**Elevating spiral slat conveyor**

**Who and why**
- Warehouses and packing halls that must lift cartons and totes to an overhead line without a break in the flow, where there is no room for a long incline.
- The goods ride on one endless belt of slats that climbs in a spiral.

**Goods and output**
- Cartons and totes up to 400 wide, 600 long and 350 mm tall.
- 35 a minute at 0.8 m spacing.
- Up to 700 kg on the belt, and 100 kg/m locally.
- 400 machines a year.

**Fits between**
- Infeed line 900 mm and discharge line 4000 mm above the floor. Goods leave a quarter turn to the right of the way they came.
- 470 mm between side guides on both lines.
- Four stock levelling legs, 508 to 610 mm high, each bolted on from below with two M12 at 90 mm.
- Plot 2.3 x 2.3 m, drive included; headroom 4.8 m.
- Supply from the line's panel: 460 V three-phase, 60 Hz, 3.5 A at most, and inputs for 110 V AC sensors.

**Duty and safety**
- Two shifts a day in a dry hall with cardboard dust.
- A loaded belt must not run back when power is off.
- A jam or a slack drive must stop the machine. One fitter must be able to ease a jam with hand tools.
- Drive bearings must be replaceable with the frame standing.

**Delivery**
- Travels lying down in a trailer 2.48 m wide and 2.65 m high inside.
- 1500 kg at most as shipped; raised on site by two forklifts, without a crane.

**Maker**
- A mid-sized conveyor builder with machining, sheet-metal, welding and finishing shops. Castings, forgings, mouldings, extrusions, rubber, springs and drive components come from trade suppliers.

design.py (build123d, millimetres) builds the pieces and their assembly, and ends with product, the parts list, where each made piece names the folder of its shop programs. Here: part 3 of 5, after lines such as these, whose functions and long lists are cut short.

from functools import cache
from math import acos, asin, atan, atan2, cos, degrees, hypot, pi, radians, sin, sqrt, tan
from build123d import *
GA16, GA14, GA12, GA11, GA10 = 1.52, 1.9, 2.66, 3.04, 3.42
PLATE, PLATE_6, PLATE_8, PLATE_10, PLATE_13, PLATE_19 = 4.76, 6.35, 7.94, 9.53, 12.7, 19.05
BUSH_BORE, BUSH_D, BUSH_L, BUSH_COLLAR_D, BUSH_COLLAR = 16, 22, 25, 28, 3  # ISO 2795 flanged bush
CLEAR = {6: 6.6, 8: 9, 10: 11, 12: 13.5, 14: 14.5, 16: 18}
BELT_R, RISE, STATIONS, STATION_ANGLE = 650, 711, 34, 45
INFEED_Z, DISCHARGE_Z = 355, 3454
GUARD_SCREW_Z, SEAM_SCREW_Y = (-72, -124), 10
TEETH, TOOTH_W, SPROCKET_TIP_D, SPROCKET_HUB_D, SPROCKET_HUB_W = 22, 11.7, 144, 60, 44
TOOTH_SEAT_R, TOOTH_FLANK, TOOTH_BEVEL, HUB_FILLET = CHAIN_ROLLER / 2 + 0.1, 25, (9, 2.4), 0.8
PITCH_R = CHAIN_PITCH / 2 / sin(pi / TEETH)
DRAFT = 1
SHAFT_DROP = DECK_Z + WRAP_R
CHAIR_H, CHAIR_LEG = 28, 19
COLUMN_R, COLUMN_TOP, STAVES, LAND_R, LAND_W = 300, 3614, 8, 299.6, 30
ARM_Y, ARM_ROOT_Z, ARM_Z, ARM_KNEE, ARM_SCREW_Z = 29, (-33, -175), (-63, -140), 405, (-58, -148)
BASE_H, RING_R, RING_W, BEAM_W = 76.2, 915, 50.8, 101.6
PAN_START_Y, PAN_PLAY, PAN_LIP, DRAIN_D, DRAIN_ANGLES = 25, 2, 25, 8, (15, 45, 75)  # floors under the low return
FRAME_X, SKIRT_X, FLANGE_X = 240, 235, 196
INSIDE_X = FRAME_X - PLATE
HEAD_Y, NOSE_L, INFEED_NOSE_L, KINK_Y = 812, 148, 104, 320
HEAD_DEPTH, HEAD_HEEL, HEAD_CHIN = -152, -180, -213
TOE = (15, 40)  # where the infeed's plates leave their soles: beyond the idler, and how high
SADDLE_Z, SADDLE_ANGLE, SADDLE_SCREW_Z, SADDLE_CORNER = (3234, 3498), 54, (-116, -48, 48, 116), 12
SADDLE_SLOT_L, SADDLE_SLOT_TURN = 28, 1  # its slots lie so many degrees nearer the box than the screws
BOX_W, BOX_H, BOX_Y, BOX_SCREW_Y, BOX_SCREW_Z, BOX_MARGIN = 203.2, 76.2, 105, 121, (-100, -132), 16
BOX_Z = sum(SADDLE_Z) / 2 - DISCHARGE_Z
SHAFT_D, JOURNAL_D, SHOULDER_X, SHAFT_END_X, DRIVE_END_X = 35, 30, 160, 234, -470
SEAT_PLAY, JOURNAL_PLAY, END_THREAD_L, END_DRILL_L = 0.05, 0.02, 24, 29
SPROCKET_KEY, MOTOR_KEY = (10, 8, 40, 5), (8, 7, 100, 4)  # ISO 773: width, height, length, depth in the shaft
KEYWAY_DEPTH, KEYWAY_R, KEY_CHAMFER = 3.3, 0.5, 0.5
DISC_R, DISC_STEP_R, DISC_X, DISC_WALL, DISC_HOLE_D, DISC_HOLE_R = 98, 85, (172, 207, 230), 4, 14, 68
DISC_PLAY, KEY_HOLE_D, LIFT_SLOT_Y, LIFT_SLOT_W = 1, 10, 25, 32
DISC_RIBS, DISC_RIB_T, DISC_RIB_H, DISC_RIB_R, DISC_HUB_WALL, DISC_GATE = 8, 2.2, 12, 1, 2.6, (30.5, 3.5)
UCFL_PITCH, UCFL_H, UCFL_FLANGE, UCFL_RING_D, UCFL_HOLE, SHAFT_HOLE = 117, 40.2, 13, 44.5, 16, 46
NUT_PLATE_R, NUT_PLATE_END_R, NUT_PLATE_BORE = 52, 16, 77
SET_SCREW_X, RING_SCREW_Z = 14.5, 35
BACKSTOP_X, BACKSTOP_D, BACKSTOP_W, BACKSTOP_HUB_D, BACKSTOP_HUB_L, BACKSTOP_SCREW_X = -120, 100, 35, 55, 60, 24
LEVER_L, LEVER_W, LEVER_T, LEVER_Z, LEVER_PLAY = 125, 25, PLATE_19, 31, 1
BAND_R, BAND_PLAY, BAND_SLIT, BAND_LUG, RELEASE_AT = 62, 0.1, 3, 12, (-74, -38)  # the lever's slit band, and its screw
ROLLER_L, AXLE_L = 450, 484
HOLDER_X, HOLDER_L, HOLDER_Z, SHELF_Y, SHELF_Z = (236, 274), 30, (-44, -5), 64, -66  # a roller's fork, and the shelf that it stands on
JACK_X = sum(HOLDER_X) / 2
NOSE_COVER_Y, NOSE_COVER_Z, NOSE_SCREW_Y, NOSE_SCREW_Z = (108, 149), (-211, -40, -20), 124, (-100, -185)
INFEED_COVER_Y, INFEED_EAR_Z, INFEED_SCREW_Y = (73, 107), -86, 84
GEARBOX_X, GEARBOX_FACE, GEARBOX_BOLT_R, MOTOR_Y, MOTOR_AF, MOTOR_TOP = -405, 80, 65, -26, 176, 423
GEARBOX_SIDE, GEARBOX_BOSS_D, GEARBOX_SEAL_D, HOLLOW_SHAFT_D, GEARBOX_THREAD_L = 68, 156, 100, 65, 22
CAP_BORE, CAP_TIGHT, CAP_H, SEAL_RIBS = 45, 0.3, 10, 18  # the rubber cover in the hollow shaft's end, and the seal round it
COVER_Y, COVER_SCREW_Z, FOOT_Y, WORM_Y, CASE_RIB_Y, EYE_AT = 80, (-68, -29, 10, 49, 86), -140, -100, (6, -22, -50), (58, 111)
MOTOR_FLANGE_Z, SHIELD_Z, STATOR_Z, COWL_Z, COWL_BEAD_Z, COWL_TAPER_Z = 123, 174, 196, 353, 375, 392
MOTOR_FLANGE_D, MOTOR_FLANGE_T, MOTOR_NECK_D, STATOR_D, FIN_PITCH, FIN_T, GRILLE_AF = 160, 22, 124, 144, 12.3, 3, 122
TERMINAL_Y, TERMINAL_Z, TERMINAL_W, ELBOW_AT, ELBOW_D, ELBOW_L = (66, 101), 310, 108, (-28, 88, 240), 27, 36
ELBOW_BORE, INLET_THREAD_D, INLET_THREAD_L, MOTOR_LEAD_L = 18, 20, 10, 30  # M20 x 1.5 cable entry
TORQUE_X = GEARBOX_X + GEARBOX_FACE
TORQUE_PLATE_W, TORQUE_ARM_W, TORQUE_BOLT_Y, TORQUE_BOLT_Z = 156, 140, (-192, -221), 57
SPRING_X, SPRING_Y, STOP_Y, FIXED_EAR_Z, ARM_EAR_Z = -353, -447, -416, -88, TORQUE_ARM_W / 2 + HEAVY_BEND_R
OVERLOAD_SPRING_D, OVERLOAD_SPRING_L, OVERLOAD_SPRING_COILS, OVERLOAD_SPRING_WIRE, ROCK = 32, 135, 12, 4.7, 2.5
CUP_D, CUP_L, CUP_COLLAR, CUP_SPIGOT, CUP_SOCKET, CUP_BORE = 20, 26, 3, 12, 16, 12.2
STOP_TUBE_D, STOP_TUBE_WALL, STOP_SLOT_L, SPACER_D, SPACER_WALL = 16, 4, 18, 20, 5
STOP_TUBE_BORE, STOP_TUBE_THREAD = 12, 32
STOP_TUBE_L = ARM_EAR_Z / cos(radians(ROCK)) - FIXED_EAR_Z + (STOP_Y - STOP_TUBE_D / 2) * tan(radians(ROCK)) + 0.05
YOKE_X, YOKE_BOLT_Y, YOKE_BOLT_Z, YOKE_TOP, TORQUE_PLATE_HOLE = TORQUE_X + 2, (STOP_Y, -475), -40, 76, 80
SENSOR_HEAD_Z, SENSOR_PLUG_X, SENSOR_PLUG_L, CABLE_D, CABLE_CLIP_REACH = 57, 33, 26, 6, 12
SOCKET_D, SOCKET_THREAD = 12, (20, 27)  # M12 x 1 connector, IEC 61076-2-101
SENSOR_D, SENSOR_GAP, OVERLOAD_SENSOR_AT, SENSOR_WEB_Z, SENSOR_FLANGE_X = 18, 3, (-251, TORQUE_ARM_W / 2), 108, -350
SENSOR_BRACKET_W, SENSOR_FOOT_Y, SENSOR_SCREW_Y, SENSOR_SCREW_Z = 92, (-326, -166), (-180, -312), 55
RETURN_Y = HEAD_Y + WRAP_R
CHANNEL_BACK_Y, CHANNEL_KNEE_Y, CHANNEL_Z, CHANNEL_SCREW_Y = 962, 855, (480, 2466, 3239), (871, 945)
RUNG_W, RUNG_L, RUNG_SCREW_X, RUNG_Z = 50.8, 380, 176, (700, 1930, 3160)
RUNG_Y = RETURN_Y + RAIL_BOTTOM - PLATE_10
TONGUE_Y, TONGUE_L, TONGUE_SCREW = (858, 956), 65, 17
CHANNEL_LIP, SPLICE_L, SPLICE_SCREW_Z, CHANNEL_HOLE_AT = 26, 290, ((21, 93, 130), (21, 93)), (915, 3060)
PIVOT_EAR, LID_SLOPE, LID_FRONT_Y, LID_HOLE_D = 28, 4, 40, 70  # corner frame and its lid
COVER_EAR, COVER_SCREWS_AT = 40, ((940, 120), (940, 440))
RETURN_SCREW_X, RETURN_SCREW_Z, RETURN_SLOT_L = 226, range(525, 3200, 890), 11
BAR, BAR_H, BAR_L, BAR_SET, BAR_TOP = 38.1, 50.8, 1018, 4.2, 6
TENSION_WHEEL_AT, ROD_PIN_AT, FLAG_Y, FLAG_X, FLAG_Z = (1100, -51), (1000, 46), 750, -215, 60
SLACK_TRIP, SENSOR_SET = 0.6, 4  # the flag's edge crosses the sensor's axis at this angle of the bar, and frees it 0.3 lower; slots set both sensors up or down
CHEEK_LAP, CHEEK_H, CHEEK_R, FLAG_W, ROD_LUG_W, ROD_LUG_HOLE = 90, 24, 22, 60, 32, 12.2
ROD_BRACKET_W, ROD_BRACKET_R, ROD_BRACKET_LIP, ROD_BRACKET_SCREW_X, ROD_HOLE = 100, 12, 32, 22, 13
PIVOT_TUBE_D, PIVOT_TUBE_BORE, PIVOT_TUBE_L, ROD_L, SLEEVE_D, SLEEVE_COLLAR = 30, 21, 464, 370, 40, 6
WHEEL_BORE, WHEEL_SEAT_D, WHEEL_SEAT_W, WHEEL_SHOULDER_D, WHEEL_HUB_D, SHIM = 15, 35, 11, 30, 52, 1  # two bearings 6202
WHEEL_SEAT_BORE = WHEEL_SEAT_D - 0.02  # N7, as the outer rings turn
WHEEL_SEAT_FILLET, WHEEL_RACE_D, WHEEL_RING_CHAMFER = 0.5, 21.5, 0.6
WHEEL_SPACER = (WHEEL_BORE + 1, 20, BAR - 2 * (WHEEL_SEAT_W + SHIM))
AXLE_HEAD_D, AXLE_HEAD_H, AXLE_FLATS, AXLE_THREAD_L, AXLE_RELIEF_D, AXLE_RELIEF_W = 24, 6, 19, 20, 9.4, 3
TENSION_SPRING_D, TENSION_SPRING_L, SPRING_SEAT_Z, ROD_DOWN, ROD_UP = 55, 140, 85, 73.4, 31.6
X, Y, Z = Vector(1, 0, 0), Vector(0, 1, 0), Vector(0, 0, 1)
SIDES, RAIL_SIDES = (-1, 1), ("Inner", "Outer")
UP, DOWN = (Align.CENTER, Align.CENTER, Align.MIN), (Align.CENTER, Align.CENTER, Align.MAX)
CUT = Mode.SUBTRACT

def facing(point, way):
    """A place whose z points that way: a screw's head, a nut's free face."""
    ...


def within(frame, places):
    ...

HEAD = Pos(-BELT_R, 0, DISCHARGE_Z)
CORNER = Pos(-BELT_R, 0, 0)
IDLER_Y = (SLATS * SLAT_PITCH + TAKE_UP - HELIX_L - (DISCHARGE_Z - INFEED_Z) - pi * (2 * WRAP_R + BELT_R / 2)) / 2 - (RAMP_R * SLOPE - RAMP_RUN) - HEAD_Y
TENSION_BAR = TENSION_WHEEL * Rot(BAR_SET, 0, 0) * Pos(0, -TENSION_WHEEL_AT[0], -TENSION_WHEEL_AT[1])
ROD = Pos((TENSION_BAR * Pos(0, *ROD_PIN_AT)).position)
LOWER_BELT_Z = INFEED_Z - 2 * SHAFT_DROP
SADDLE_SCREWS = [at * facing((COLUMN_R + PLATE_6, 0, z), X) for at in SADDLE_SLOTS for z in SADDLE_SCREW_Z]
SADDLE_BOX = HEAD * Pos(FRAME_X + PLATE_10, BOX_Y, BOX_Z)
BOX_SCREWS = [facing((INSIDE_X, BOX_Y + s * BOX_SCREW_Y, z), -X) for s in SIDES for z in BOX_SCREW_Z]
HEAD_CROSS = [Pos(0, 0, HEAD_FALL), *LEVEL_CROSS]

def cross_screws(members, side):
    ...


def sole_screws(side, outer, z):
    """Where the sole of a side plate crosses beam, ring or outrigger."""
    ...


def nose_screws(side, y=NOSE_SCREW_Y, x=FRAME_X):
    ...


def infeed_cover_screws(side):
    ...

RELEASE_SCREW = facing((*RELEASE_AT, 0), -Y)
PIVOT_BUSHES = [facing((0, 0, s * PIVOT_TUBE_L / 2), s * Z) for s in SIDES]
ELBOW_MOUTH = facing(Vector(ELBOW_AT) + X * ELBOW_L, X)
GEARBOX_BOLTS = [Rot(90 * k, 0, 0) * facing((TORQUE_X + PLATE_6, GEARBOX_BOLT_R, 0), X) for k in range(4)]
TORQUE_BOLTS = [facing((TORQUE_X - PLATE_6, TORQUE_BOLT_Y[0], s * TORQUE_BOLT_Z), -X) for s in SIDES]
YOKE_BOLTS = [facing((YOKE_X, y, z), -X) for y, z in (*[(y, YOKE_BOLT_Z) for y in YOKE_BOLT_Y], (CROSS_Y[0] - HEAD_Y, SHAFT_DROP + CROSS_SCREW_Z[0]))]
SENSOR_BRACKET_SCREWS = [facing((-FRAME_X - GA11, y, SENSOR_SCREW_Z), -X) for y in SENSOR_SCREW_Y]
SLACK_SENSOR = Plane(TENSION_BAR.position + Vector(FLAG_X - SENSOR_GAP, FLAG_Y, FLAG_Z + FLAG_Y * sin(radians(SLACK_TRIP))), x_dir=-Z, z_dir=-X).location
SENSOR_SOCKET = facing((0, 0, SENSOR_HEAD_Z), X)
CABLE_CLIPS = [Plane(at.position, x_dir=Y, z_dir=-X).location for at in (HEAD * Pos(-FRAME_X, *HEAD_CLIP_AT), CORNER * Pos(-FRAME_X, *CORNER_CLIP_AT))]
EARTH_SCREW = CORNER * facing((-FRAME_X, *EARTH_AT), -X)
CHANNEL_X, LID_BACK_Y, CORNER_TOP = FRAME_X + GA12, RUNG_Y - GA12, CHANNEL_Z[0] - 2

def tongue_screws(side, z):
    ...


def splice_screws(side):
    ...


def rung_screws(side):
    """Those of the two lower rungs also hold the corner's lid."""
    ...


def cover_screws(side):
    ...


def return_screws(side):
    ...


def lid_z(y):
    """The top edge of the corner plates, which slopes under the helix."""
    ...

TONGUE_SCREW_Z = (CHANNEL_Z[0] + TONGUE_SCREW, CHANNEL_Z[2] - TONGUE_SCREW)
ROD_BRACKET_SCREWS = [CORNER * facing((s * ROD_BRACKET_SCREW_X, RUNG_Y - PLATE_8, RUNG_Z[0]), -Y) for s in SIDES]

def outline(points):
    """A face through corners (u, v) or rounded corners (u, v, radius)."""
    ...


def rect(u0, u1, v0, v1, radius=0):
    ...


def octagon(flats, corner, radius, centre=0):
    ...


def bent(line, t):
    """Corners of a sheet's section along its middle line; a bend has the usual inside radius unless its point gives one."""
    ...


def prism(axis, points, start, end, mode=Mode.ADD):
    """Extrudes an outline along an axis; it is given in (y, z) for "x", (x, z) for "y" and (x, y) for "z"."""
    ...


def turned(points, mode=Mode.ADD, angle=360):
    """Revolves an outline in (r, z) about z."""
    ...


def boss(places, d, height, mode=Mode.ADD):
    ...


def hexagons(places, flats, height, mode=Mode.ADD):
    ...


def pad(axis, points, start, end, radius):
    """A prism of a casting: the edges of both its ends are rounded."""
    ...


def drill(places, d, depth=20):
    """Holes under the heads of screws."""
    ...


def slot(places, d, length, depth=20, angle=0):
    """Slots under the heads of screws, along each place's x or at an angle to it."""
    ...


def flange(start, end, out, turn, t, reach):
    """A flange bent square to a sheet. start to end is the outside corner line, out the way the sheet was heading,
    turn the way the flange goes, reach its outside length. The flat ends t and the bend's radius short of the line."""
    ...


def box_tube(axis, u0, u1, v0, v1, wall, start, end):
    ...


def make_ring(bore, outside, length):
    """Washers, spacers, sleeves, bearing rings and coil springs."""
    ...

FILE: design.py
def make_inner_guard_tie():
    """Its foot is welded to the infeed's inner plate, below the flange; from the screw."""
    with BuildPart() as p:
        prism("x", [(-CHAIR_LEG, 12, 4), (-1, 12, 4), (-1, -16, 4), (ARM_Y - 2, -16, 4), (ARM_Y - 2, -50, 4), (-CHAIR_LEG, -50, 4)], 0, PLATE_8)
        drill([facing((PLATE_8, -SEAM_SCREW_Y, 0), X)], 8)
    return p.part


def make_saddle():
    half, wide = (SADDLE_Z[1] - SADDLE_Z[0]) / 2, 2 * COLUMN_R * tan(radians(SADDLE_ANGLE / 2))
    with BuildPart() as p:
        with BuildSketch():
            Circle(COLUMN_R + PLATE_6)
            Circle(COLUMN_R, mode=CUT)
            Polygon((0, 0), (2 * COLUMN_R, -wide), (2 * COLUMN_R, wide), align=None, mode=Mode.INTERSECT)
        extrude(amount=half, both=True)
        fillet(p.edges().group_by(SortBy.LENGTH)[0], SADDLE_CORNER)
        for s in SIDES:
            slot([Rot(0, 0, -s * SADDLE_SLOT_TURN) * at for at in SADDLE_SCREWS if s * at.position.Y > 0], CLEAR[10], SADDLE_SLOT_L)
    return p.part


def make_saddle_box():
    with BuildPart() as p:
        box_tube("x", -BOX_W / 2, BOX_W / 2, -BOX_H / 2, BOX_H / 2, PLATE, 0, COLUMN_R)
        with Locations((BELT_R - FRAME_X - PLATE_10, -BOX_Y, 0)):
            Cylinder(COLUMN_R + PLATE_6, 2 * BOX_H, mode=CUT)
    return p.part


def make_saddle_end():
    half, here = BOX_SCREW_Y + BOX_MARGIN, SADDLE_BOX.inverse() * HEAD
    with BuildPart() as p:
        prism("x", rect(-half, half, BOX_SCREW_Z[1] - BOX_Z - BOX_MARGIN, BOX_H / 2 + PLATE, 6), -PLATE_10, 0)
        drill(within(here, BOX_SCREWS), 10)
        drill(within(here * Pos(PLATE_10, 0, 0), cross_screws(HEAD_CROSS[:1], 1)), 18)  # room for screw heads
    return p.part


# ---------------------------------------------------------------- shafts and rollers

def end_thread(places):
    """M10 in the end of a shaft."""
    drill(places, 10, END_THREAD_L)
    drill(places, 8.5, END_DRILL_L)


def keyseat(key, d, z):
    w, h, length, deep = key
    prism("x", rect(-w / 2, w / 2, z - length / 2, z + length / 2, w / 2), d / 2 - deep, d, CUT)


def keyway(key, d, start, end):
    prism("z", rect(0, d / 2 + KEYWAY_DEPTH, -key[0] / 2, key[0] / 2, KEYWAY_R), start, end, CUT)


def make_shaft(start):
    journal, body = (JOURNAL_D - JOURNAL_PLAY) / 2, (SHAFT_D - SEAT_PLAY) / 2
    with BuildPart() as p:
        halves = [[(0, end), (journal - 1, end), (journal, end - s), (journal, s * SHOULDER_X), (body - 0.5, s * SHOULDER_X), (body, s * (SHOULDER_X - 1))] for s, end in zip(SIDES, (start, SHAFT_END_X))]
        turned(halves[0] + halves[1][::-1])
        keyseat(SPROCKET_KEY, SHAFT_D, 0)
        if start < -FRAME_X:
            keyseat(SPROCKET_KEY, SHAFT_D, BACKSTOP_X)
            keyseat(MOTOR_KEY, JOURNAL_D, GEARBOX_X)
            end_thread([facing((0, 0, start), -Z)])
    return p.part


def tooth_gap(tool_r=0, reach=1):
    """ANSI 60: a seat for the roller, and flanks that open to beyond the tips; or the path of a cutter in it."""
    apex, mouth = PITCH_R - (TOOTH_SEAT_R - tool_r) / sin(radians(TOOTH_FLANK)), SPROCKET_TIP_D / 2 + reach
    return [(apex, 0, TOOTH_SEAT_R - tool_r), *[(mouth, s * (mouth - apex) * tan(radians(TOOTH_FLANK))) for s in SIDES]]


def toothed_wheel(hub_d, hub_w):
    """A hub, and teeth on a rim that narrows to the tips."""
    tip, (long, deep) = SPROCKET_TIP_D / 2, TOOTH_BEVEL
    half = [(0, hub_w / 2), (hub_d / 2, hub_w / 2), (hub_d / 2, TOOTH_W / 2, HUB_FILLET), (tip - long, TOOTH_W / 2), (tip, TOOTH_W / 2 - deep)]
    turned([(r, s * z, *radius) for s in SIDES for r, z, *radius in half[::s]])
    extrude([Rot(0, 0, 360 * k / TEETH) * outline(tooth_gap()) for k in range(TEETH)], TOOTH_W, both=True, mode=CUT)


def make_sprocket():
    with BuildPart() as p:
        toothed_wheel(SPROCKET_HUB_D, SPROCKET_HUB_W)
        Hole(SHAFT_D / 2)
        keyway(SPROCKET_KEY, SHAFT_D, -SPROCKET_HUB_W, SPROCKET_HUB_W)
        drill([facing((0, SPROCKET_HUB_D / 2, SET_SCREW_X), Y)], 8)
    return p.part


def make_backstop():
    """The outer race. It lets the belt climb, and holds it when the motor is off: a full load turns the shaft back with 92 N m."""
    with BuildPart() as p:
        Cylinder(BACKSTOP_D / 2, BACKSTOP_W)
        chamfer(p.edges().filter_by(GeomType.CIRCLE), 2)
        drill([facing((0, 0, s * BACKSTOP_W / 2), s * Z) for s in SIDES], BACKSTOP_HUB_D + 15, 1)
        Hole(BACKSTOP_HUB_D / 2 + 0.05)
    return p.part


def make_backstop_lever():
    """To back a jam out, the screw is eased from under the head:
    the band slips and lets the chain's pull off. But a loaded belt then runs back: how the eased band can still hold it, and where a hand tool can wind it, is open."""
    sill, lug = LEVER_Z - LEVER_W / 2, RELEASE_AT[0] - BAND_LUG
    with BuildPart() as p:
        with BuildSketch():
            Circle(BAND_R)
            add(outline(rect(-LEVER_L, 0, sill, sill + LEVER_W, 6)))
            add(outline(rect(lug, 0, RELEASE_AT[1], sill, 2)))
            add(outline(rect(-LEVER_L, 0, sill - BAND_SLIT, sill)), mode=CUT)
            Circle((BACKSTOP_D + BAND_PLAY) / 2, mode=CUT)
        extrude(amount=LEVER_T / 2, both=True)
        drill([RELEASE_SCREW], CLEAR[10], sill - RELEASE_AT[1] - BAND_SLIT / 2)
        drill([RELEASE_SCREW], 10, 2 * BAND_R)
    return p.part


def make_backstop_hub():
    """The inner race."""
    with BuildPart() as p:
        Cylinder(BACKSTOP_HUB_D / 2, BACKSTOP_HUB_L)
        Hole(SHAFT_D / 2)
        keyway(SPROCKET_KEY, SHAFT_D, -BACKSTOP_HUB_L, BACKSTOP_HUB_L)
        drill([facing((0, BACKSTOP_HUB_D / 2, BACKSTOP_SCREW_X), Y)], 8)
    return p.part

def make_end_disc(drilled=True):
    """A ribbed cup over the bearing: its step runs under the slat ends, its rim closes the gap to the side plate.
    A key reaches the bearing's set screw through the hole in the step."""
    (back, step, rim), w, bore, hub = DISC_X, DISC_WALL, JOURNAL_D / 2 + 0.1, INSIDE_X - UCFL_H - DISC_PLAY
    draft = tan(radians(DRAFT))
    low, high, boss_r = DISC_STEP_R - (step - back) * draft, DISC_R - (rim - step) * draft, bore + DISC_HUB_WALL
    near, far = (back - SHOULDER_X) * draft * 0.6, (hub - back) * draft * 0.6
    with BuildPart() as p:
        turned([(bore, back), (bore + near, SHOULDER_X), (boss_r - near, SHOULDER_X), (boss_r, back, 1), (low, back, w + 1.5), (DISC_STEP_R, step, 1.5), (high, step, w + 1.5), (DISC_R, rim - 3),
                (DISC_R, rim), (DISC_R - w, rim), (high - w, step + w, 1.5), (DISC_STEP_R - w, step + w, w + 1.5), (low - w, back + w, 1.5), (boss_r, back + w, 1.2), (boss_r - far, hub), (bore + far, hub)])
        with BuildSketch(Plane.XY.offset(back + w)):
            with PolarLocations((bore + low) / 2, DISC_RIBS):
                Rectangle(low - bore - DISC_HUB_WALL, DISC_RIB_T)
        extrude(amount=DISC_RIB_H, taper=DRAFT)
        fillet(p.edges(Select.NEW), DISC_RIB_R)
        drill([facing((0, 0, SHOULDER_X), -Z)], *DISC_GATE)
        if drilled:
            drill([facing((0, DISC_STEP_R, INSIDE_X - RING_SCREW_Z), Y)], KEY_HOLE_D)
            drill([Rot(0, 0, 180 / DISC_RIBS) * facing((s * DISC_HOLE_R, 0, back), -Z) for s in SIDES], DISC_HOLE_D, 2 * w)
    return p.part


def make_bearing_housing():
    """UCFL 206."""
    with BuildPart() as p:
        with BuildSketch():
            Circle(40)
            with Locations((-UCFL_PITCH / 2, 0), (UCFL_PITCH / 2, 0)):
                Circle(15.5)
            Polygon((65, -14), (65, 14), (16.8, 36.2), (-16.8, 36.2), (-65, 14), (-65, -14), (-16.8, -36.2), (16.8, -36.2), align=None)
        extrude(amount=UCFL_FLANGE)
        Cone(39, 36, 31, align=UP)
        Hole(UCFL_RING_D / 2 + 0.05)
        with Locations((-UCFL_PITCH / 2, 0), (UCFL_PITCH / 2, 0)):
            Hole(UCFL_HOLE / 2)
    return p.part


def make_nut_plate():
    """It lies round the bearing's boss and takes both bolts, since no spanner reaches into the end disc."""
    lean = acos((NUT_PLATE_R - NUT_PLATE_END_R) / (UCFL_PITCH / 2))
    with BuildPart() as p:
        prism("z", [corner for s in SIDES for corner in ((s * NUT_PLATE_R / cos(lean), 0, NUT_PLATE_END_R), (0, s * NUT_PLATE_R / sin(lean), NUT_PLATE_R))], 0, PLATE_13)
        drill([Pos(0, 0, PLATE_13)], NUT_PLATE_BORE)
        drill([Pos(s * UCFL_PITCH / 2, 0, PLATE_13) for s in SIDES], 14)
    return p.part


def make_bearing_insert():
    with BuildPart() as p:
        turned(rect(JOURNAL_D / 2, UCFL_RING_D / 2, 2.1, UCFL_H))
        drill([facing((0, UCFL_RING_D / 2, RING_SCREW_Z), Y)], 6, 10)
    return p.part


def make_roller_tube(roller):
    r, bore, end = roller[0] / 2, roller[1] * 0.6, ROLLER_L / 2
    with BuildPart() as p:
        half = [(bore, end), (r, end, 3), (r, 0), (r - 1.5, 0), (r - 1.5, end - 12), (bore, end - 12)]
        turned(half[:2] + [(u, -v, *rest) for u, v, *rest in half[1::-1] + half[:3:-1]] + half[4:])
    return p.part


def make_roller_axle(roller):
    with BuildPart() as p:
        with BuildSketch():
            RegularPolygon(roller[1] / 2, 6, major_radius=False)
        extrude(amount=AXLE_L / 2, both=True)
        boss([facing((0, 0, s * (ROLLER_L / 2 + 0.2)), s * Z) for s in SIDES], roller[1] + 5, HOLDER_X[0] - ROLLER_L / 2 - 0.3)
    return p.part


def make_spare_roller(roller):
    """Tube, bearings and axle, as they are shipped."""
    with BuildPart() as p:
        add([make_roller_tube(roller), make_roller_axle(roller)])
        boss([facing((0, 0, s * (ROLLER_L / 2 - 1)), s * Z) for s in SIDES], roller[1] + 5, 2)
    return p.part


def make_roller_fork(roller):
    """It holds one end of a roller's hexagon axle, and stands on a jack screw of its own; from the middle of its underside."""
    (bottom, top), x = HOLDER_Z, JACK_X - HOLDER_X[0] - GA10 / 2
    with BuildPart() as p:
        prism("y", bent([(-x, top - bottom), (-x, GA10 / 2), (x, GA10 / 2), (x, top - bottom)], GA10), -HOLDER_L / 2, HOLDER_L / 2)
        hexagons([facing((-x - GA10, 0, -bottom - roller[0] / 2), X)], roller[1] + 0.4, 2 * (x + GA10), CUT)
        drill([Pos(0, 0, GA10)], 8)
    return p.part


def make_nose_cover():
    """It ties the side plates together and closes their end, where the slats fan open round the sprocket."""
    (back, face), (bottom, shoulder, top), x = NOSE_COVER_Y, [SHAFT_DROP + z for z in NOSE_COVER_Z], INSIDE_X - PLATE / 2
    with BuildPart() as p:
        prism("z", bent([(-x, back), (-x, face + PLATE / 2), (x, face + PLATE / 2), (x, back)], PLATE), bottom, shoulder)
        prism("y", rect(2 * PLATE - INSIDE_X, INSIDE_X - 2 * PLATE, bottom, top, 4), face, face + PLATE)
        drill(nose_screws(-1) + nose_screws(1), 8)
    return p.part


def make_infeed_cover():
    """It wraps the ends of the side plates, close to the belt and under the roller."""
    (back, face), (bottom, _, top), x = INFEED_COVER_Y, [SHAFT_DROP + z for z in NOSE_COVER_Z], FRAME_X + GA12 / 2
    with BuildPart() as p:
        prism("z", bent([(-x, back), (-x, face + GA12 / 2), (x, face + GA12 / 2), (x, back)], GA12), bottom, SHAFT_DROP + INFEED_EAR_Z)
        prism("y", rect(-INSIDE_X, INSIDE_X, bottom, top, 4), face, face + GA12)
        drill(infeed_cover_screws(-1) + infeed_cover_screws(1), CLEAR[8])
    return p.part


def make_infeed_pan():
    """It closes the infeed's underside up to its cover. Welded to that, it slides out with it over the base like a drawer."""
    floor, toe, face = BASE_H - INFEED_Z + GA16 / 2, IDLER_Y + TOE[0] + PAN_PLAY, IDLER_Y + INFEED_COVER_Y[1] - GA16 / 2
    with BuildPart() as p:
        prism("x", bent([(PAN_START_Y, floor), (toe, floor), (toe, floor + TOE[1]), (face, HEAD_CHIN), (face, HEAD_CHIN + PAN_LIP)], GA16), PAN_PLAY - INSIDE_X, INSIDE_X - PAN_PLAY)
        for s in SIDES:
            prism("x", rect(0, toe + GA16, floor - GA16, floor + PLATE + PAN_PLAY), s * (FLANGE_X - PAN_PLAY), s * FRAME_X, CUT)
            prism("x", rect(face - GA16, face + GA16, NOSE_COVER_Z[0] - 0.1, 0), s * (INSIDE_X - 2 * PLATE), s * FRAME_X, CUT)
    return p.part


def make_p_clip(bore, reach, width):
    """A pipe clip: its screw on z, its loop along x, reach further along y."""
    with BuildPart() as p:
        centre = facing((-width / 2, reach, bore / 2 + 1), X)
        prism("z", rect(-width / 2, width / 2, -7, reach + 1), 0, 1)
        boss([centre], bore + 1.8, width)
        boss([centre], bore, width, CUT)
        drill([Pos(0, 0, 1)], CLEAR[6], 1)
    return p.part


# ---------------------------------------------------------------- gearmotor and overload arm

def gear_case():
    """Case, worm tunnel, feet, inspection cover and lifting eye."""
    side, (eye_y, eye_z) = GEARBOX_SIDE, EYE_AT
    with BuildPart() as p:
        pad("x", [(COVER_Y, -83, 8), (COVER_Y, 98, 8), (30, 98, 14), (30, MOTOR_FLANGE_Z, 8), (-130, MOTOR_FLANGE_Z, 8), (-130, -74, 8), (-68, -93, 40), (45, -93, 40)], -side, side, 6)
        pad("z", rect(-side - 5, side + 5, WORM_Y - 37, WORM_Y + 38, 22), 28, MOTOR_FLANGE_Z + 16, 9)
        pad("x", [(-58, -88, 8), (-58, -13, 8), (-126, -13, 8), (-126, -76, 8)], -side - 3, side + 3, 5)
        for y in CASE_RIB_Y:
            prism("z", rect(-side - 4, side + 4, y - 11, y + 11, 10), 50, MOTOR_FLANGE_Z)
        foot = [(17, -80, 3), (17, 99, 8), (0, 99), (0, 72), (3, 70), (3, -50), (0, -52), (0, -80)]
        for s in SIDES:
            prism("x", [(FOOT_Y + y, *rest) for y, *rest in foot], s * 45, s * (side + 8))
        prism("y", rect(-side + 2, side - 2, -80, 96, 10), COVER_Y - 4, COVER_Y + 4)
        screws = [facing((s * (side - 9), COVER_Y, z), Y) for s in SIDES for z in COVER_SCREW_Z]
        boss(screws, 17, 6)
        hexagons(screws, 10, 9)
        pad("x", [(26, 86, 4), (COVER_Y, 86, 4), (COVER_Y, eye_z + 23, 22), (26, eye_z + 23, 4)], -7, 7, 3)
        drill([facing((7, eye_y, eye_z), X)], 24)
        # bosses round the hollow shaft, with seals, tapped holes and plugs
        r = GEARBOX_BOSS_D / 2
        half = [(GEARBOX_FACE, 0), (GEARBOX_FACE, r, 1), (side + 1, r, 4), (side - 1, r + 4), (side - 8, r)]
        revolve(outline([(s * x, *rest) for s in SIDES for x, *rest in half[::s]]), Axis.X)
        seals = [facing((s * GEARBOX_FACE, 0, 0), s * X) for s in SIDES]
        drill(seals, GEARBOX_SEAL_D, 1.5)
        drill(seals, HOLLOW_SHAFT_D + 10, 4)
        with BuildSketch(seals[0]) as grooves:  # the seal's rim and its radial notches
            Circle(GEARBOX_SEAL_D / 2)
            Circle(GEARBOX_SEAL_D / 2 - 1.2, mode=CUT)
            with PolarLocations(GEARBOX_SEAL_D / 2 - 8, SEAL_RIBS):
                Rectangle(6, 1)
        extrude(grooves.sketch, -2.5, mode=CUT)
        drill(seals[1:], HOLLOW_SHAFT_D + 0.1, 2 * GEARBOX_FACE)
        drill(within(Pos(-GEARBOX_X, 0, 0), GEARBOX_BOLTS), 12, PLATE_6 + GEARBOX_THREAD_L)
        caps = [Rot(a, 0, 0) * facing((-GEARBOX_FACE, GEARBOX_BOLT_R, 0), -X) for a in (0, 45, 90, 180, 225, 270)]
        boss(caps, 15, 1.2)
        drill([at * Pos(0, 0, 1.2) for at in caps], 9, 3)
        plugs = [Pos(0, WORM_Y - 20, MOTOR_FLANGE_Z + 12), *[facing((-side, y, z), -X) for y, z in ((-76, 106), (-117, 4))]]
        boss(plugs[:2], 26, 7)
        boss(plugs, 15, 10)
        hexagons([at * Pos(0, 0, 6) for at in plugs], 6, 4, CUT)
    return p.part


def motor_flange():
    """Flange with its joint and bolts, neck with breather, and end shield; about the motor's axis."""
    r, neck, joint, top = MOTOR_FLANGE_D / 2, MOTOR_NECK_D / 2, MOTOR_FLANGE_Z + MOTOR_FLANGE_T / 2, MOTOR_FLANGE_Z + MOTOR_FLANGE_T
    with BuildPart() as p:
        turned([(0, MOTOR_FLANGE_Z), (r, MOTOR_FLANGE_Z, 3), (r, joint - 0.6), (r - 0.8, joint), (r, joint + 0.6), (r, top, 2), (neck, top, 3), (neck, SHIELD_Z, 8),
                (neck + 10, SHIELD_Z + 1), (0, SHIELD_Z + 1)])
        prism("z", rect(-r, 10 - r, 12, 32), joint, joint + 4, CUT)
        bolts = [Rot(0, 0, 60 * k) * Pos(r - 9, 0, top) for k in range(6)]
        hexagons(bolts, 12, 7)
        boss(bolts, 8, 10)
        breather = Pos(0, 0, SHIELD_Z - 9) * Rot(0, 0, 225) * facing((neck - 2, 0, 0), X)
        hexagons([breather], 13, 18)
        boss([breather], 9, 28)
        pad("z", octagon(MOTOR_AF - 16, 36, 20), SHIELD_Z, STATOR_Z, 3)
    return p.part


def motor_stator():
    """Finned frame with pads and rating plate; about the motor's axis."""
    flat = MOTOR_AF / 2
    with BuildPart() as fin_tips:
        pad("z", octagon(MOTOR_AF - 4, 38, 20), STATOR_Z, COWL_Z, 7)
    with BuildPart() as p:
        with BuildSketch(Plane.XY.offset(STATOR_Z)):
            with GridLocations(0, FIN_PITCH, 1, 11):
                Rectangle(MOTOR_AF, FIN_T)
            with GridLocations(FIN_PITCH, 0, 9, 1):
                Rectangle(FIN_T, MOTOR_AF)
            Rectangle(8 * FIN_PITCH + FIN_T, 10 * FIN_PITCH + FIN_T)
        extrude(amount=COWL_Z - STATOR_Z, dir=Z)
        add(fin_tips.part, mode=Mode.INTERSECT)
        boss([Pos(0, 0, STATOR_Z)], STATOR_D, COWL_Z - STATOR_Z)
        for y in (-3 * FIN_PITCH, 3 * FIN_PITCH):
            for z in (222, 309):
                prism("x", [(y, z - 14), (y + 7, z, 8), (y, z + 14), (y - 7, z, 8)], 1 - flat, flat - 1)
                drill([facing((s * (flat - 1), y, z), s * X) for s in SIDES], 3, 4)
        prism("x", rect(-20, 24, 220, 309, 3), 3 - flat, -flat)
        boss([facing((-flat, 2, z), -X) for z in (224, 305)], 4, 1.5)
    return p.part


def fan_cowl():
    """Pressed cowl with its bead, flutes, grille and screws; about the motor's axis."""
    flat, nose = MOTOR_AF / 2 - 1, GRILLE_AF / 2
    shell = octagon(2 * flat, 40, 24)
    with BuildPart() as p:
        loft([Pos(0, 0, z) * outline(rim) for z, rim in ((COWL_BEAD_Z - 4, shell), (COWL_TAPER_Z, shell), (MOTOR_TOP, octagon(GRILLE_AF, 32, 24)))], ruled=True)
        fillet(p.edges().filter_by_position(Axis.Z, COWL_TAPER_Z - 1, COWL_TAPER_Z + 1), 18)
        fillet(p.faces().sort_by(Axis.Z)[-1].edges(), 5)
        pad("z", octagon(MOTOR_AF, 40, 24), COWL_Z, COWL_BEAD_Z, 1.5)
        for y in (-26, 0, 26):
            foot, head = Vector(flat + 7, y, COWL_TAPER_Z + 7), Vector(nose + 9.5, y * nose / flat, MOTOR_TOP + 8.5)
            boss([Rot(0, 0, 90 * k) * facing(foot, head - foot) * Pos(0, 0, -15) for k in range(4)], 26, 70, CUT)
        with BuildSketch(Plane.XY.offset(MOTOR_TOP)):
            with GridLocations(28, 11, 4, 10):
                Rectangle(25, 7)
            add(outline(octagon(GRILLE_AF - 14, 28, 18)), mode=Mode.INTERSECT)
            Circle(13, mode=CUT)
        extrude(amount=-8, mode=CUT)
        screws = [Pos(0, 0, COWL_Z + 9) * Rot(0, 0, 45 + 90 * k) * facing((flat + 6, 0, 0), X) for k in range(4)]
        boss(screws, 24, 5, CUT)
        boss(screws, 13, 1.5)
        hexagons(screws, 8, 6)
        boss([facing((2 - flat, 17, COWL_BEAD_Z + 7), -X)], 7, 3.5)
    return p.part


def terminal_box():
    """Box, lid and conduit elbow."""
    (floor, lid), half, (x, y, z) = TERMINAL_Y, TERMINAL_W / 2, ELBOW_AT

    def square(half, radius):
        return rect(-half, half, TERMINAL_Z - half, TERMINAL_Z + half, radius)

    with BuildPart() as p:
        prism("y", square(half - 12, 6), MOTOR_Y + STATOR_D / 2 - 12, floor)
        pad("y", square(half, 9), floor, lid + 2, 3)
        pad("y", square(half + 1, 10), lid, lid + 4, 1)
        pad("y", square(half - 11, 8), lid, lid + 11, 2)
        boss([facing((s * (half - 7), lid + 4, TERMINAL_Z + t * (half - 7)), Y) for s in SIDES for t in SIDES], 9, 3)
        boss([facing((-half - 2, level, TERMINAL_Z), X) for level in (floor + 4, lid)], 6, TERMINAL_W + 4)
        hexagons([facing((x, y, TERMINAL_Z - half + 2), -Z)], ELBOW_D + 1, 8)
        boss([Pos(ELBOW_AT)], ELBOW_D - 4, TERMINAL_Z - half - z)
        barrel = outline([(-ELBOW_D / 2, 0), (-ELBOW_D / 2, ELBOW_D / 2, ELBOW_D / 2 - 2), (ELBOW_L, ELBOW_D / 2, 2), (ELBOW_L, 0)])
        revolve(Pos(ELBOW_AT) * barrel, Axis(ELBOW_AT, X))
        hexagons([facing((x + ELBOW_L / 2, y, z), X)], ELBOW_D + 2, 12)
        drill([ELBOW_MOUTH], INLET_THREAD_D, INLET_THREAD_L + 2)
        drill([ELBOW_MOUTH], ELBOW_BORE, INLET_THREAD_L + MOTOR_LEAD_L)
    return p.part


def make_gearmotor():
    """Helical-worm gearbox with a four-pole motor, about the middle of its hollow shaft."""
    parts = [gear_case(), *within(Pos(0, MOTOR_Y, 0), (motor_flange(), motor_stator(), fan_cowl())), terminal_box()]
    with BuildPart() as p:
        add(parts, clean=False)
    return p.part


def make_power_inlet():
    """A 7/8-16 UN receptacle with four pins, from the face that seats on the elbow."""
    with BuildPart() as p:
        Cylinder(INLET_THREAD_D / 2, INLET_THREAD_L, align=DOWN)
        hexagons([Pos()], 24, 4)
        turned(rect(9, 11.1, 4, 16))
        with Locations((0, 0, 4)), PolarLocations(5, 4):
            Cylinder(1.2, 9, align=UP)
    return p.part


def make_hollow_shaft():
    end, floor = GEARBOX_FACE + 4, DRIVE_END_X - GEARBOX_X
    with BuildPart() as p:
        turned([(JOURNAL_D / 2, end), (HOLLOW_SHAFT_D / 2, end, 1.5), (HOLLOW_SHAFT_D / 2, -end, 1.5), (CAP_BORE / 2, -end), (CAP_BORE / 2, floor - 6), (5.5, floor - 6), (5.5, floor), (JOURNAL_D / 2, floor)])
        keyway(MOTOR_KEY, JOURNAL_D, floor, end)
    return p.part


def make_shaft_cap():
    with BuildPart() as p:
        Cylinder((CAP_BORE + CAP_TIGHT) / 2, CAP_H, align=UP)
        fillet(p.edges().sort_by(Axis.Z)[-1], 2)
        drill([Pos(0, 0, CAP_H)], 8, 0.8)
    return p.part


def make_torque_plate():
    half = TORQUE_PLATE_W / 2
    with BuildPart() as p:
        prism("x", [(TORQUE_BOLT_Y[1] - 18, -half, 5), (half + 4, -half, half), (half + 4, half, half), (TORQUE_BOLT_Y[1] - 18, half, 5)], 0, PLATE_6)
        drill([facing((PLATE_6, 0, 0), X)], TORQUE_PLATE_HOLE)
        drill(within(Pos(-TORQUE_X, 0, 0), GEARBOX_BOLTS), CLEAR[12])
        drill(within(Pos(-TORQUE_X, 0, 0), TORQUE_BOLTS + within(Rot(45, 0, 0), GEARBOX_BOLTS)), CLEAR[10])
    return p.part


def make_torque_arm():
    """Its finger has an ear for the spring's adjusting bolt and the stop bolt. The slot lets the arm swing back 2 degrees, where the spring is free."""
    half, root, end, finger = TORQUE_ARM_W / 2, TORQUE_BOLT_Y[0] + 15, STOP_Y + 16, SPRING_Y - 12
    with BuildPart() as p:
        prism("x", [(root, -half, 3), (root, half, 3), (finger, half), (finger, 36, 5), (end, 20, 10), (end, -half, 3)], -PLATE_6, 0)
        flange((0, end, ARM_EAR_Z + PLATE_6), (0, finger, ARM_EAR_Z + PLATE_6), Z, -X, PLATE_6, TORQUE_X - SPRING_X + 16)
        drill([facing((0, y, s * TORQUE_BOLT_Z), X) for y in TORQUE_BOLT_Y for s in SIDES], CLEAR[10])
        drill([Pos(SPRING_X - TORQUE_X, SPRING_Y, ARM_EAR_Z + PLATE_6)], 12, PLATE_6)
        slot([Pos(SPRING_X - TORQUE_X, STOP_Y, ARM_EAR_Z + PLATE_6)], CLEAR[10], STOP_SLOT_L, PLATE_6, 90)
    return p.part


def make_spring_yoke():
    near, far = STOP_Y + 14, SPRING_Y - 48
    with BuildPart() as p:
        prism("x", [(near, FIXED_EAR_Z + PLATE), (near, YOKE_TOP, 4), (far + 8, YOKE_TOP, 4), (far, FIXED_EAR_Z + PLATE)], 0, PLATE)
        flange((PLATE, near, FIXED_EAR_Z - PLATE), (PLATE, far, FIXED_EAR_Z - PLATE), -Z, -X, PLATE, YOKE_X + PLATE - SPRING_X + 18)
        drill(within(Pos(-YOKE_X, 0, 0), YOKE_BOLTS), CLEAR[8])
        for y, d in ((STOP_Y, CLEAR[10]), (SPRING_Y, CLEAR[12]), (far + 16, CLEAR[10])):
            drill([Pos(SPRING_X - YOKE_X, y, FIXED_EAR_Z)], d)
    return p.part


def make_yoke_spacer():
    return make_ring(SPACER_D - 2 * SPACER_WALL, SPACER_D, -FRAME_X - YOKE_X - PLATE)


def make_spring(wire, outside, length):
    return make_ring(outside - 2 * wire, outside, length)


def make_spring_cup():
    """From the spring's end: a spigot in the spring, a collar, and a socket for the adjusting bolt."""
    spigot, collar, body, floor = OVERLOAD_SPRING_D / 2 - OVERLOAD_SPRING_WIRE - 0.5, OVERLOAD_SPRING_D / 2, CUP_D / 2, CUP_L - CUP_SOCKET
    with BuildPart() as p:
        turned([(0, -CUP_SPIGOT), (spigot - 1.5, -CUP_SPIGOT), (spigot, 4 - CUP_SPIGOT), (spigot, 0), (collar, 0), (collar, CUP_COLLAR), (body, CUP_COLLAR),
                (body, CUP_L - 1), (body - 1, CUP_L), (CUP_BORE / 2, CUP_L), (CUP_BORE / 2, floor), (0, floor)])
    return p.part


def make_stop_tube():
    """Its tapped land locks the stop bolt in the yoke, and its top limits the arm's swing."""
    with BuildPart() as p:
        Cylinder(STOP_TUBE_D / 2, STOP_TUBE_L, align=UP)
        with Locations((0, 0, STOP_TUBE_L)):
            CounterBoreHole(5, STOP_TUBE_BORE / 2, STOP_TUBE_L - STOP_TUBE_THREAD)
    return p.part


def make_sensor_bracket():
    (y, z), half = OVERLOAD_SENSOR_AT, SENSOR_BRACKET_W / 2
    near, far = -FRAME_X - GA11 / 2, SENSOR_FLANGE_X - GA11 / 2
    with BuildPart() as p:
        prism("y", bent([(near, SENSOR_SCREW_Z + 7), (near, SENSOR_SCREW_Z + 25), (far, SENSOR_WEB_Z), (far, SENSOR_WEB_Z - 16)], GA11), y - half, y + half)
        prism("x", [(y - half, SENSOR_WEB_Z - 16), (y - 14, z - 18, 10), (y + 14, z - 18, 10), (y + half, SENSOR_WEB_Z - 16)], SENSOR_FLANGE_X, SENSOR_FLANGE_X - GA11)
        prism("x", rect(*SENSOR_FOOT_Y, SENSOR_SCREW_Z - 15, SENSOR_SCREW_Z + 15, 4), -FRAME_X, -FRAME_X - GA11)
        slot(SENSOR_BRACKET_SCREWS, CLEAR[8], CLEAR[8] + 2 * SENSOR_SET, angle=90)
        drill([facing((SENSOR_FLANGE_X, y, z), X)], SENSOR_D + 0.5)  # sensor M18
    return p.part


def make_sensor():
    """Inductive, M18 x 1, with a right-angled head; from its sensing face."""
    with BuildPart() as p:
        Cylinder(SENSOR_D / 2, SENSOR_HEAD_Z, align=UP)
        prism("z", rect(-15, 15, -15, 15, 6), SENSOR_HEAD_Z - 14, SENSOR_HEAD_Z + 13)
        boss([SENSOR_SOCKET], 18, SOCKET_THREAD[0])
        boss([SENSOR_SOCKET], SOCKET_D, SOCKET_THREAD[1])
        drill([Pos(s * 9, -s * 9, SENSOR_HEAD_Z + 13) for s in SIDES], 5, 1)
    return p.part


def make_sensor_plug():
    """An angled plug and its coupling nut."""
    with BuildPart() as p:
        boss([SENSOR_SOCKET * Pos(0, 0, SOCKET_THREAD[0])], 14.5, 19)
        boss([facing((SENSOR_PLUG_X, 0, SENSOR_HEAD_Z), Y)], 10, SENSOR_PLUG_L)
        boss([SENSOR_SOCKET], SOCKET_D, SOCKET_THREAD[1] + 1, CUT)
    return p.part


# ---------------------------------------------------------------- return frame and tensioner

def make_return_channel(side, section):
    x, lip, (start, end) = FRAME_X + GA12 / 2, RUNG_Y - GA12 / 2, CHANNEL_Z[section:section + 2]
    line = [(x - CHANNEL_LIP, CHANNEL_BACK_Y - GA12 / 2), (x, CHANNEL_BACK_Y - GA12 / 2), (x, CHANNEL_KNEE_Y), (x - (CHANNEL_KNEE_Y - lip), lip), (RUNG_SCREW_X - 13, lip)]
    with BuildPart() as p:
        prism("z", bent([(side * u, v - RETURN_Y) for u, v in line], GA12), 0, end - start)
        screws = splice_screws(side) + rung_screws(side) + tongue_screws(side, TONGUE_SCREW_Z[section])
        drill(within(Pos(0, -RETURN_Y, -start), screws), CLEAR[8], 5)
        drill([Pos(0, -RETURN_Y, -start) * facing((side * CHANNEL_X, *CHANNEL_HOLE_AT), side * X)], CLEAR[6], 5)  # for a cable tie
        drill(within(Pos(0, -RETURN_Y, -start), return_screws(side)), 6, 5)
    return p.part


def make_return_cover():
    """It lies on the channels' lips from the corner cover to the head, 50 clear of the slats, and leaves no edge for the belt to run past."""
    with BuildPart() as p:
        prism("y", rect(-FRAME_X, FRAME_X, CHANNEL_Z[0], CHANNEL_Z[2], 3), CHANNEL_BACK_Y, CHANNEL_BACK_Y + GA16)
        slot(return_screws(-1) + return_screws(1), CLEAR[6], RETURN_SLOT_L, angle=90)
    return p.part


def make_splice_plate():
    with BuildPart() as p:
        prism("x", rect(TONGUE_Y[0] - RETURN_Y, TONGUE_Y[1] - RETURN_Y, -SPLICE_L / 2, SPLICE_L / 2, 6), -PLATE_8 / 2, PLATE_8 / 2)
        drill(within(Pos(PLATE_8 / 2 - FRAME_X, -RETURN_Y, -CHANNEL_Z[1]), splice_screws(1)), 8)
    return p.part


def make_rung():
    with BuildPart() as p:
        prism("y", rect(-RUNG_L / 2, RUNG_L / 2, -RUNG_W / 2, RUNG_W / 2), 0, PLATE_10)
        drill([facing((s * RUNG_SCREW_X, 0, 0), -Y) for s in SIDES], 8)
        drill(within((CORNER * Pos(0, RUNG_Y, RUNG_Z[0])).inverse(), ROD_BRACKET_SCREWS), 10)
    return p.part


def make_corner_plate(side):
    """Its ear reaches over the flat curve to the tension bar's pivot."""
    sole, top, end, (_, y, z) = BASE_H + 2 * PLATE, CORNER_TOP, HEAD_Y + NOSE_L, TENSION_BAR.position
    with BuildPart() as p:
        prism("x", [(2, sole), (end, sole), (end, top), (TONGUE_Y[1], top), (TONGUE_Y[1], top + TONGUE_L, 8), (TONGUE_Y[0], top + TONGUE_L, 8), (TONGUE_Y[0], top), (LID_BACK_Y, top),
                    (2, lid_z(2), 20), (y - PIVOT_EAR, z + PIVOT_EAR, 20), (y - PIVOT_EAR, z - PIVOT_EAR, 20), (2, LOWER_BELT_Z, 20)], side * INSIDE_X, side * FRAME_X)
        flange((side * FRAME_X, 2, BASE_H), (side * FRAME_X, end, BASE_H), -Z, -side * X, PLATE, FRAME_X - FLANGE_X)
        drill(sole_screws(side, side < 0, BASE_H), CLEAR[8])
        drill(tongue_screws(side, TONGUE_SCREW_Z[0]), 8)
        drill(cover_screws(side), 6)
        drill([facing((side * FRAME_X, y, z), side * X)], CLEAR[10])
        if side < 0:
            slot([facing((-FRAME_X, *list(SLACK_SENSOR.position)[1:]), -X)], SENSOR_D + 0.5, SENSOR_D + 0.5 + 2 * SENSOR_SET, angle=90)  # sensor M18
            drill(within(CORNER.inverse(), [CABLE_CLIPS[1], EARTH_SCREW]), 6)
    return p.part


def make_corner_lid():
    """It lies on the corner plates over the tension wheel, and goes on up the inner face of the return to 1.5 m above the chain's nip."""
    back, lift, half, window = LID_BACK_Y - GA16 / 2, GA16 / 2 / cos(radians(LID_SLOPE)), RUNG_L / 2, ROD_BRACKET_W / 2 + 2
    shoulder, reach, (_, rod_y, rod_z) = LID_BACK_Y - 3 * GA16, FRAME_X - half - 2 * GA16, ROD.position
    with BuildPart() as p:
        prism("x", bent([(LID_FRONT_Y, lid_z(LID_FRONT_Y) + lift), (back, lid_z(back) + lift), (back, RUNG_Z[1] + RUNG_W / 2)], GA16), -FRAME_X, FRAME_X)
        for s in SIDES:
            prism("z", rect(s * half, s * FRAME_X, shoulder, RUNG_Y), 0, RUNG_Z[2], CUT)
            ear = [(s * (FRAME_X - reach), -GA16), (s * FRAME_X, -GA16), (s * FRAME_X, reach, 2), (s * (FRAME_X - reach), 0)]  # it fills the corner beside the channel's knee
            extrude(Pos(0, shoulder, lid_z(shoulder) + lift) * Rot(LID_SLOPE, 0, 0) * outline(ear), GA16 / 2, both=True)
        prism("y", rect(-window, window, rod_z + SPRING_SEAT_Z + TENSION_SPRING_L, RUNG_Z[0] + RUNG_W / 2, 3), shoulder, RUNG_Y, CUT)
        drill([Pos(0, rod_y, lid_z(rod_y) + GA16) * Rot(LID_SLOPE, 0, 0)], LID_HOLE_D)
        drill(rung_screws(-1) + rung_screws(1), CLEAR[8])
    return p.part


def make_corner_cover():
    """It closes the end of the corner up to the return cover, and all its underside."""
    back, x, short = CHANNEL_BACK_Y + GA16, FRAME_X + GA16, 2 * GA16
    with BuildPart() as p:
        prism("y", rect(short - x, x - short, BASE_H + short, CORNER_TOP), CHANNEL_BACK_Y, back)
        flange((PAN_PLAY - FLANGE_X, back, BASE_H), (FLANGE_X - PAN_PLAY, back, BASE_H), -Z, -Y, GA16, back - PAN_START_Y)
        for s in SIDES:
            flange((s * x, back, BASE_H + 4 * short), (s * x, back, CORNER_TOP - short), s * X, -Y, GA16, COVER_EAR)
            drill(cover_screws(s), CLEAR[6], 5)
    return p.part

def make_tension_bar():
    with BuildPart() as p:
        box_tube("y", -BAR / 2, BAR / 2, -BAR_H / 2, BAR_H / 2, PLATE, -PIVOT_TUBE_D, BAR_L)
        drill([facing((BAR / 2, 0, 0), X)], PIVOT_TUBE_D, BAR + 1)
    return p.part


def make_pivot_tube():
    with BuildPart() as p:
        Cylinder(PIVOT_TUBE_D / 2, PIVOT_TUBE_L)
        Hole(PIVOT_TUBE_BORE / 2)
        drill(PIVOT_BUSHES, BUSH_D, BUSH_L)
    return p.part


def make_wheel_spacer():
    return make_ring(*WHEEL_SPACER)


def make_rod_sleeve():
    """The spring stands on its collar and is guided by its body, whose end is the bar's upper stop."""
    bore, body, collar, end = CLEAR[12] / 2, SLEEVE_D / 2, TENSION_SPRING_D / 2, TENSION_SPRING_L - ROD_UP
    with BuildPart() as p:
        turned([(bore, -SLEEVE_COLLAR), (collar, -SLEEVE_COLLAR), (collar, 0), (body, 0), (body, end - 3), (body - 1, end), (bore, end)])
    return p.part


def make_pivot_shaft():
    with BuildPart() as p:
        Cylinder(BUSH_BORE / 2, 2 * INSIDE_X)
        chamfer(p.edges().filter_by(GeomType.CIRCLE), 0.5)
        end_thread([facing((0, 0, s * INSIDE_X), s * Z) for s in SIDES])
    return p.part


def make_cheek():
    y, z = TENSION_WHEEL_AT
    with BuildPart() as p:
        top, root, nose, chin = CHEEK_H / 2, BAR_L - CHEEK_LAP, y + CHEEK_R, z - CHEEK_R
        prism("x", [(root, top, 3), (root, -top, 3), (BAR_L, -top, 20), (y - 10, chin, 15), (nose, chin, 20), (nose, top, 40)], -PLATE_6 / 2, PLATE_6 / 2)
        drill([facing((PLATE_6, y, z), X)], WHEEL_BORE)
    return p.part


def make_rod_lug():
    with BuildPart() as p:
        foot, r = BAR_H / 2 - ROD_PIN_AT[1], ROD_LUG_W / 2
        prism("x", [(-r, foot), (r, foot), (r, r, r), (-r, r, r)], -PLATE_10 / 2, PLATE_10 / 2)
        drill([facing((PLATE_10, 0, 0), X)], ROD_LUG_HOLE)
    return p.part


def make_flag():
    with BuildPart() as p:
        z = -BAR_H / 2 - PLATE / 2
        prism("y", bent([(10, z), (FLAG_X + PLATE / 2, z), (FLAG_X + PLATE / 2, FLAG_Z)], PLATE), -FLAG_W / 2, FLAG_W / 2)
    return p.part


def make_tension_wheel():
    end, floor = BAR / 2, WHEEL_SPACER[2] / 2
    seat = [(0, end), (WHEEL_SEAT_BORE / 2, end), (WHEEL_SEAT_BORE / 2, floor, WHEEL_SEAT_FILLET), (WHEEL_SHOULDER_D / 2, floor)]  # for a bearing 6202
    with BuildPart() as p:
        toothed_wheel(WHEEL_HUB_D, BAR - 2 * SHIM)
        turned([(r, s * z, *radius) for s in SIDES for r, z, *radius in seat[::s]], CUT)
    return p.part


def make_wheel_outer_ring():
    """Bearing 6202."""
    with BuildPart() as p:
        Cylinder(WHEEL_SEAT_D / 2, WHEEL_SEAT_W, align=UP)
        chamfer(p.edges().filter_by(GeomType.CIRCLE), WHEEL_RING_CHAMFER)
        Hole(WHEEL_RACE_D / 2)
    return p.part


def make_wheel_axle():
    head, shank, shoulder = AXLE_HEAD_D / 2, (WHEEL_BORE - JOURNAL_PLAY) / 2, 2 - BAR - 2 * PLATE_6
    neck, thread_end = AXLE_RELIEF_D / 2, shoulder - AXLE_RELIEF_W
    with BuildPart() as p:
        turned([(0, AXLE_HEAD_H), (head - 1, AXLE_HEAD_H), (head, AXLE_HEAD_H - 1), (head, 0), (shank, 0), (shank, shoulder + 0.5), (shank - 0.5, shoulder),
                (neck, shoulder), (neck, thread_end), (6, thread_end), (6, shoulder - AXLE_THREAD_L + 1.2), (4.8, shoulder - AXLE_THREAD_L), (0, shoulder - AXLE_THREAD_L)])
        for s in SIDES:
            prism("z", rect(s * AXLE_FLATS / 2, s * AXLE_HEAD_D, -head, head), 0, AXLE_HEAD_H, CUT)
    return p.part


def make_clevis():
    """DIN 71752 G 12 x 24."""
    with BuildPart() as p:
        prism("x", [(-12, -14, 8), (12, -14, 8), (12, 32), (-12, 32)], -12, 12)
        Cylinder(10, 48, align=UP)
        prism("y", rect(-6, 6, -14, 24), -12, 12, CUT)
        drill([facing((12, 0, 0), X), Pos(0, 0, 48)], 12, 25)
    return p.part


def make_clevis_pin():
    with BuildPart() as p:
        turned([(0, 3), (8, 3), (8, 0), (5.98, 0), (5.98, -24.1), (4.5, -24.1), (4.5, -25.25), (5.98, -25.25), (5.98, -28), (0, -28)])
    return p.part


def make_e_clip():
    """DIN 6799 9."""
    with BuildPart() as p:
        turned(rect(4.5, 9.25, 0, 1.1))
        prism("z", rect(0, 10, -3.8, 3.8), 0, 1.1, CUT)
    return p.part


def make_tension_rod():
    with BuildPart() as p:
        Cylinder(6, ROD_L, align=DOWN)
    return p.part


def make_rod_bracket():
    back, z = RUNG_Y - ROD.position.Y - PLATE_8 / 2, SPRING_SEAT_Z + TENSION_SPRING_L + PLATE_8 / 2
    with BuildPart() as p:
        prism("x", bent([(-ROD_BRACKET_LIP, z), (back, z, ROD_BRACKET_R), (back, RUNG_Z[0] - ROD.position.Z + 20)], PLATE_8), -ROD_BRACKET_W / 2, ROD_BRACKET_W / 2)
        drill([Pos(0, 0, z + PLATE_8)], ROD_HOLE)
        drill(within(ROD.inverse(), ROD_BRACKET_SCREWS), CLEAR[10])
    return p.part
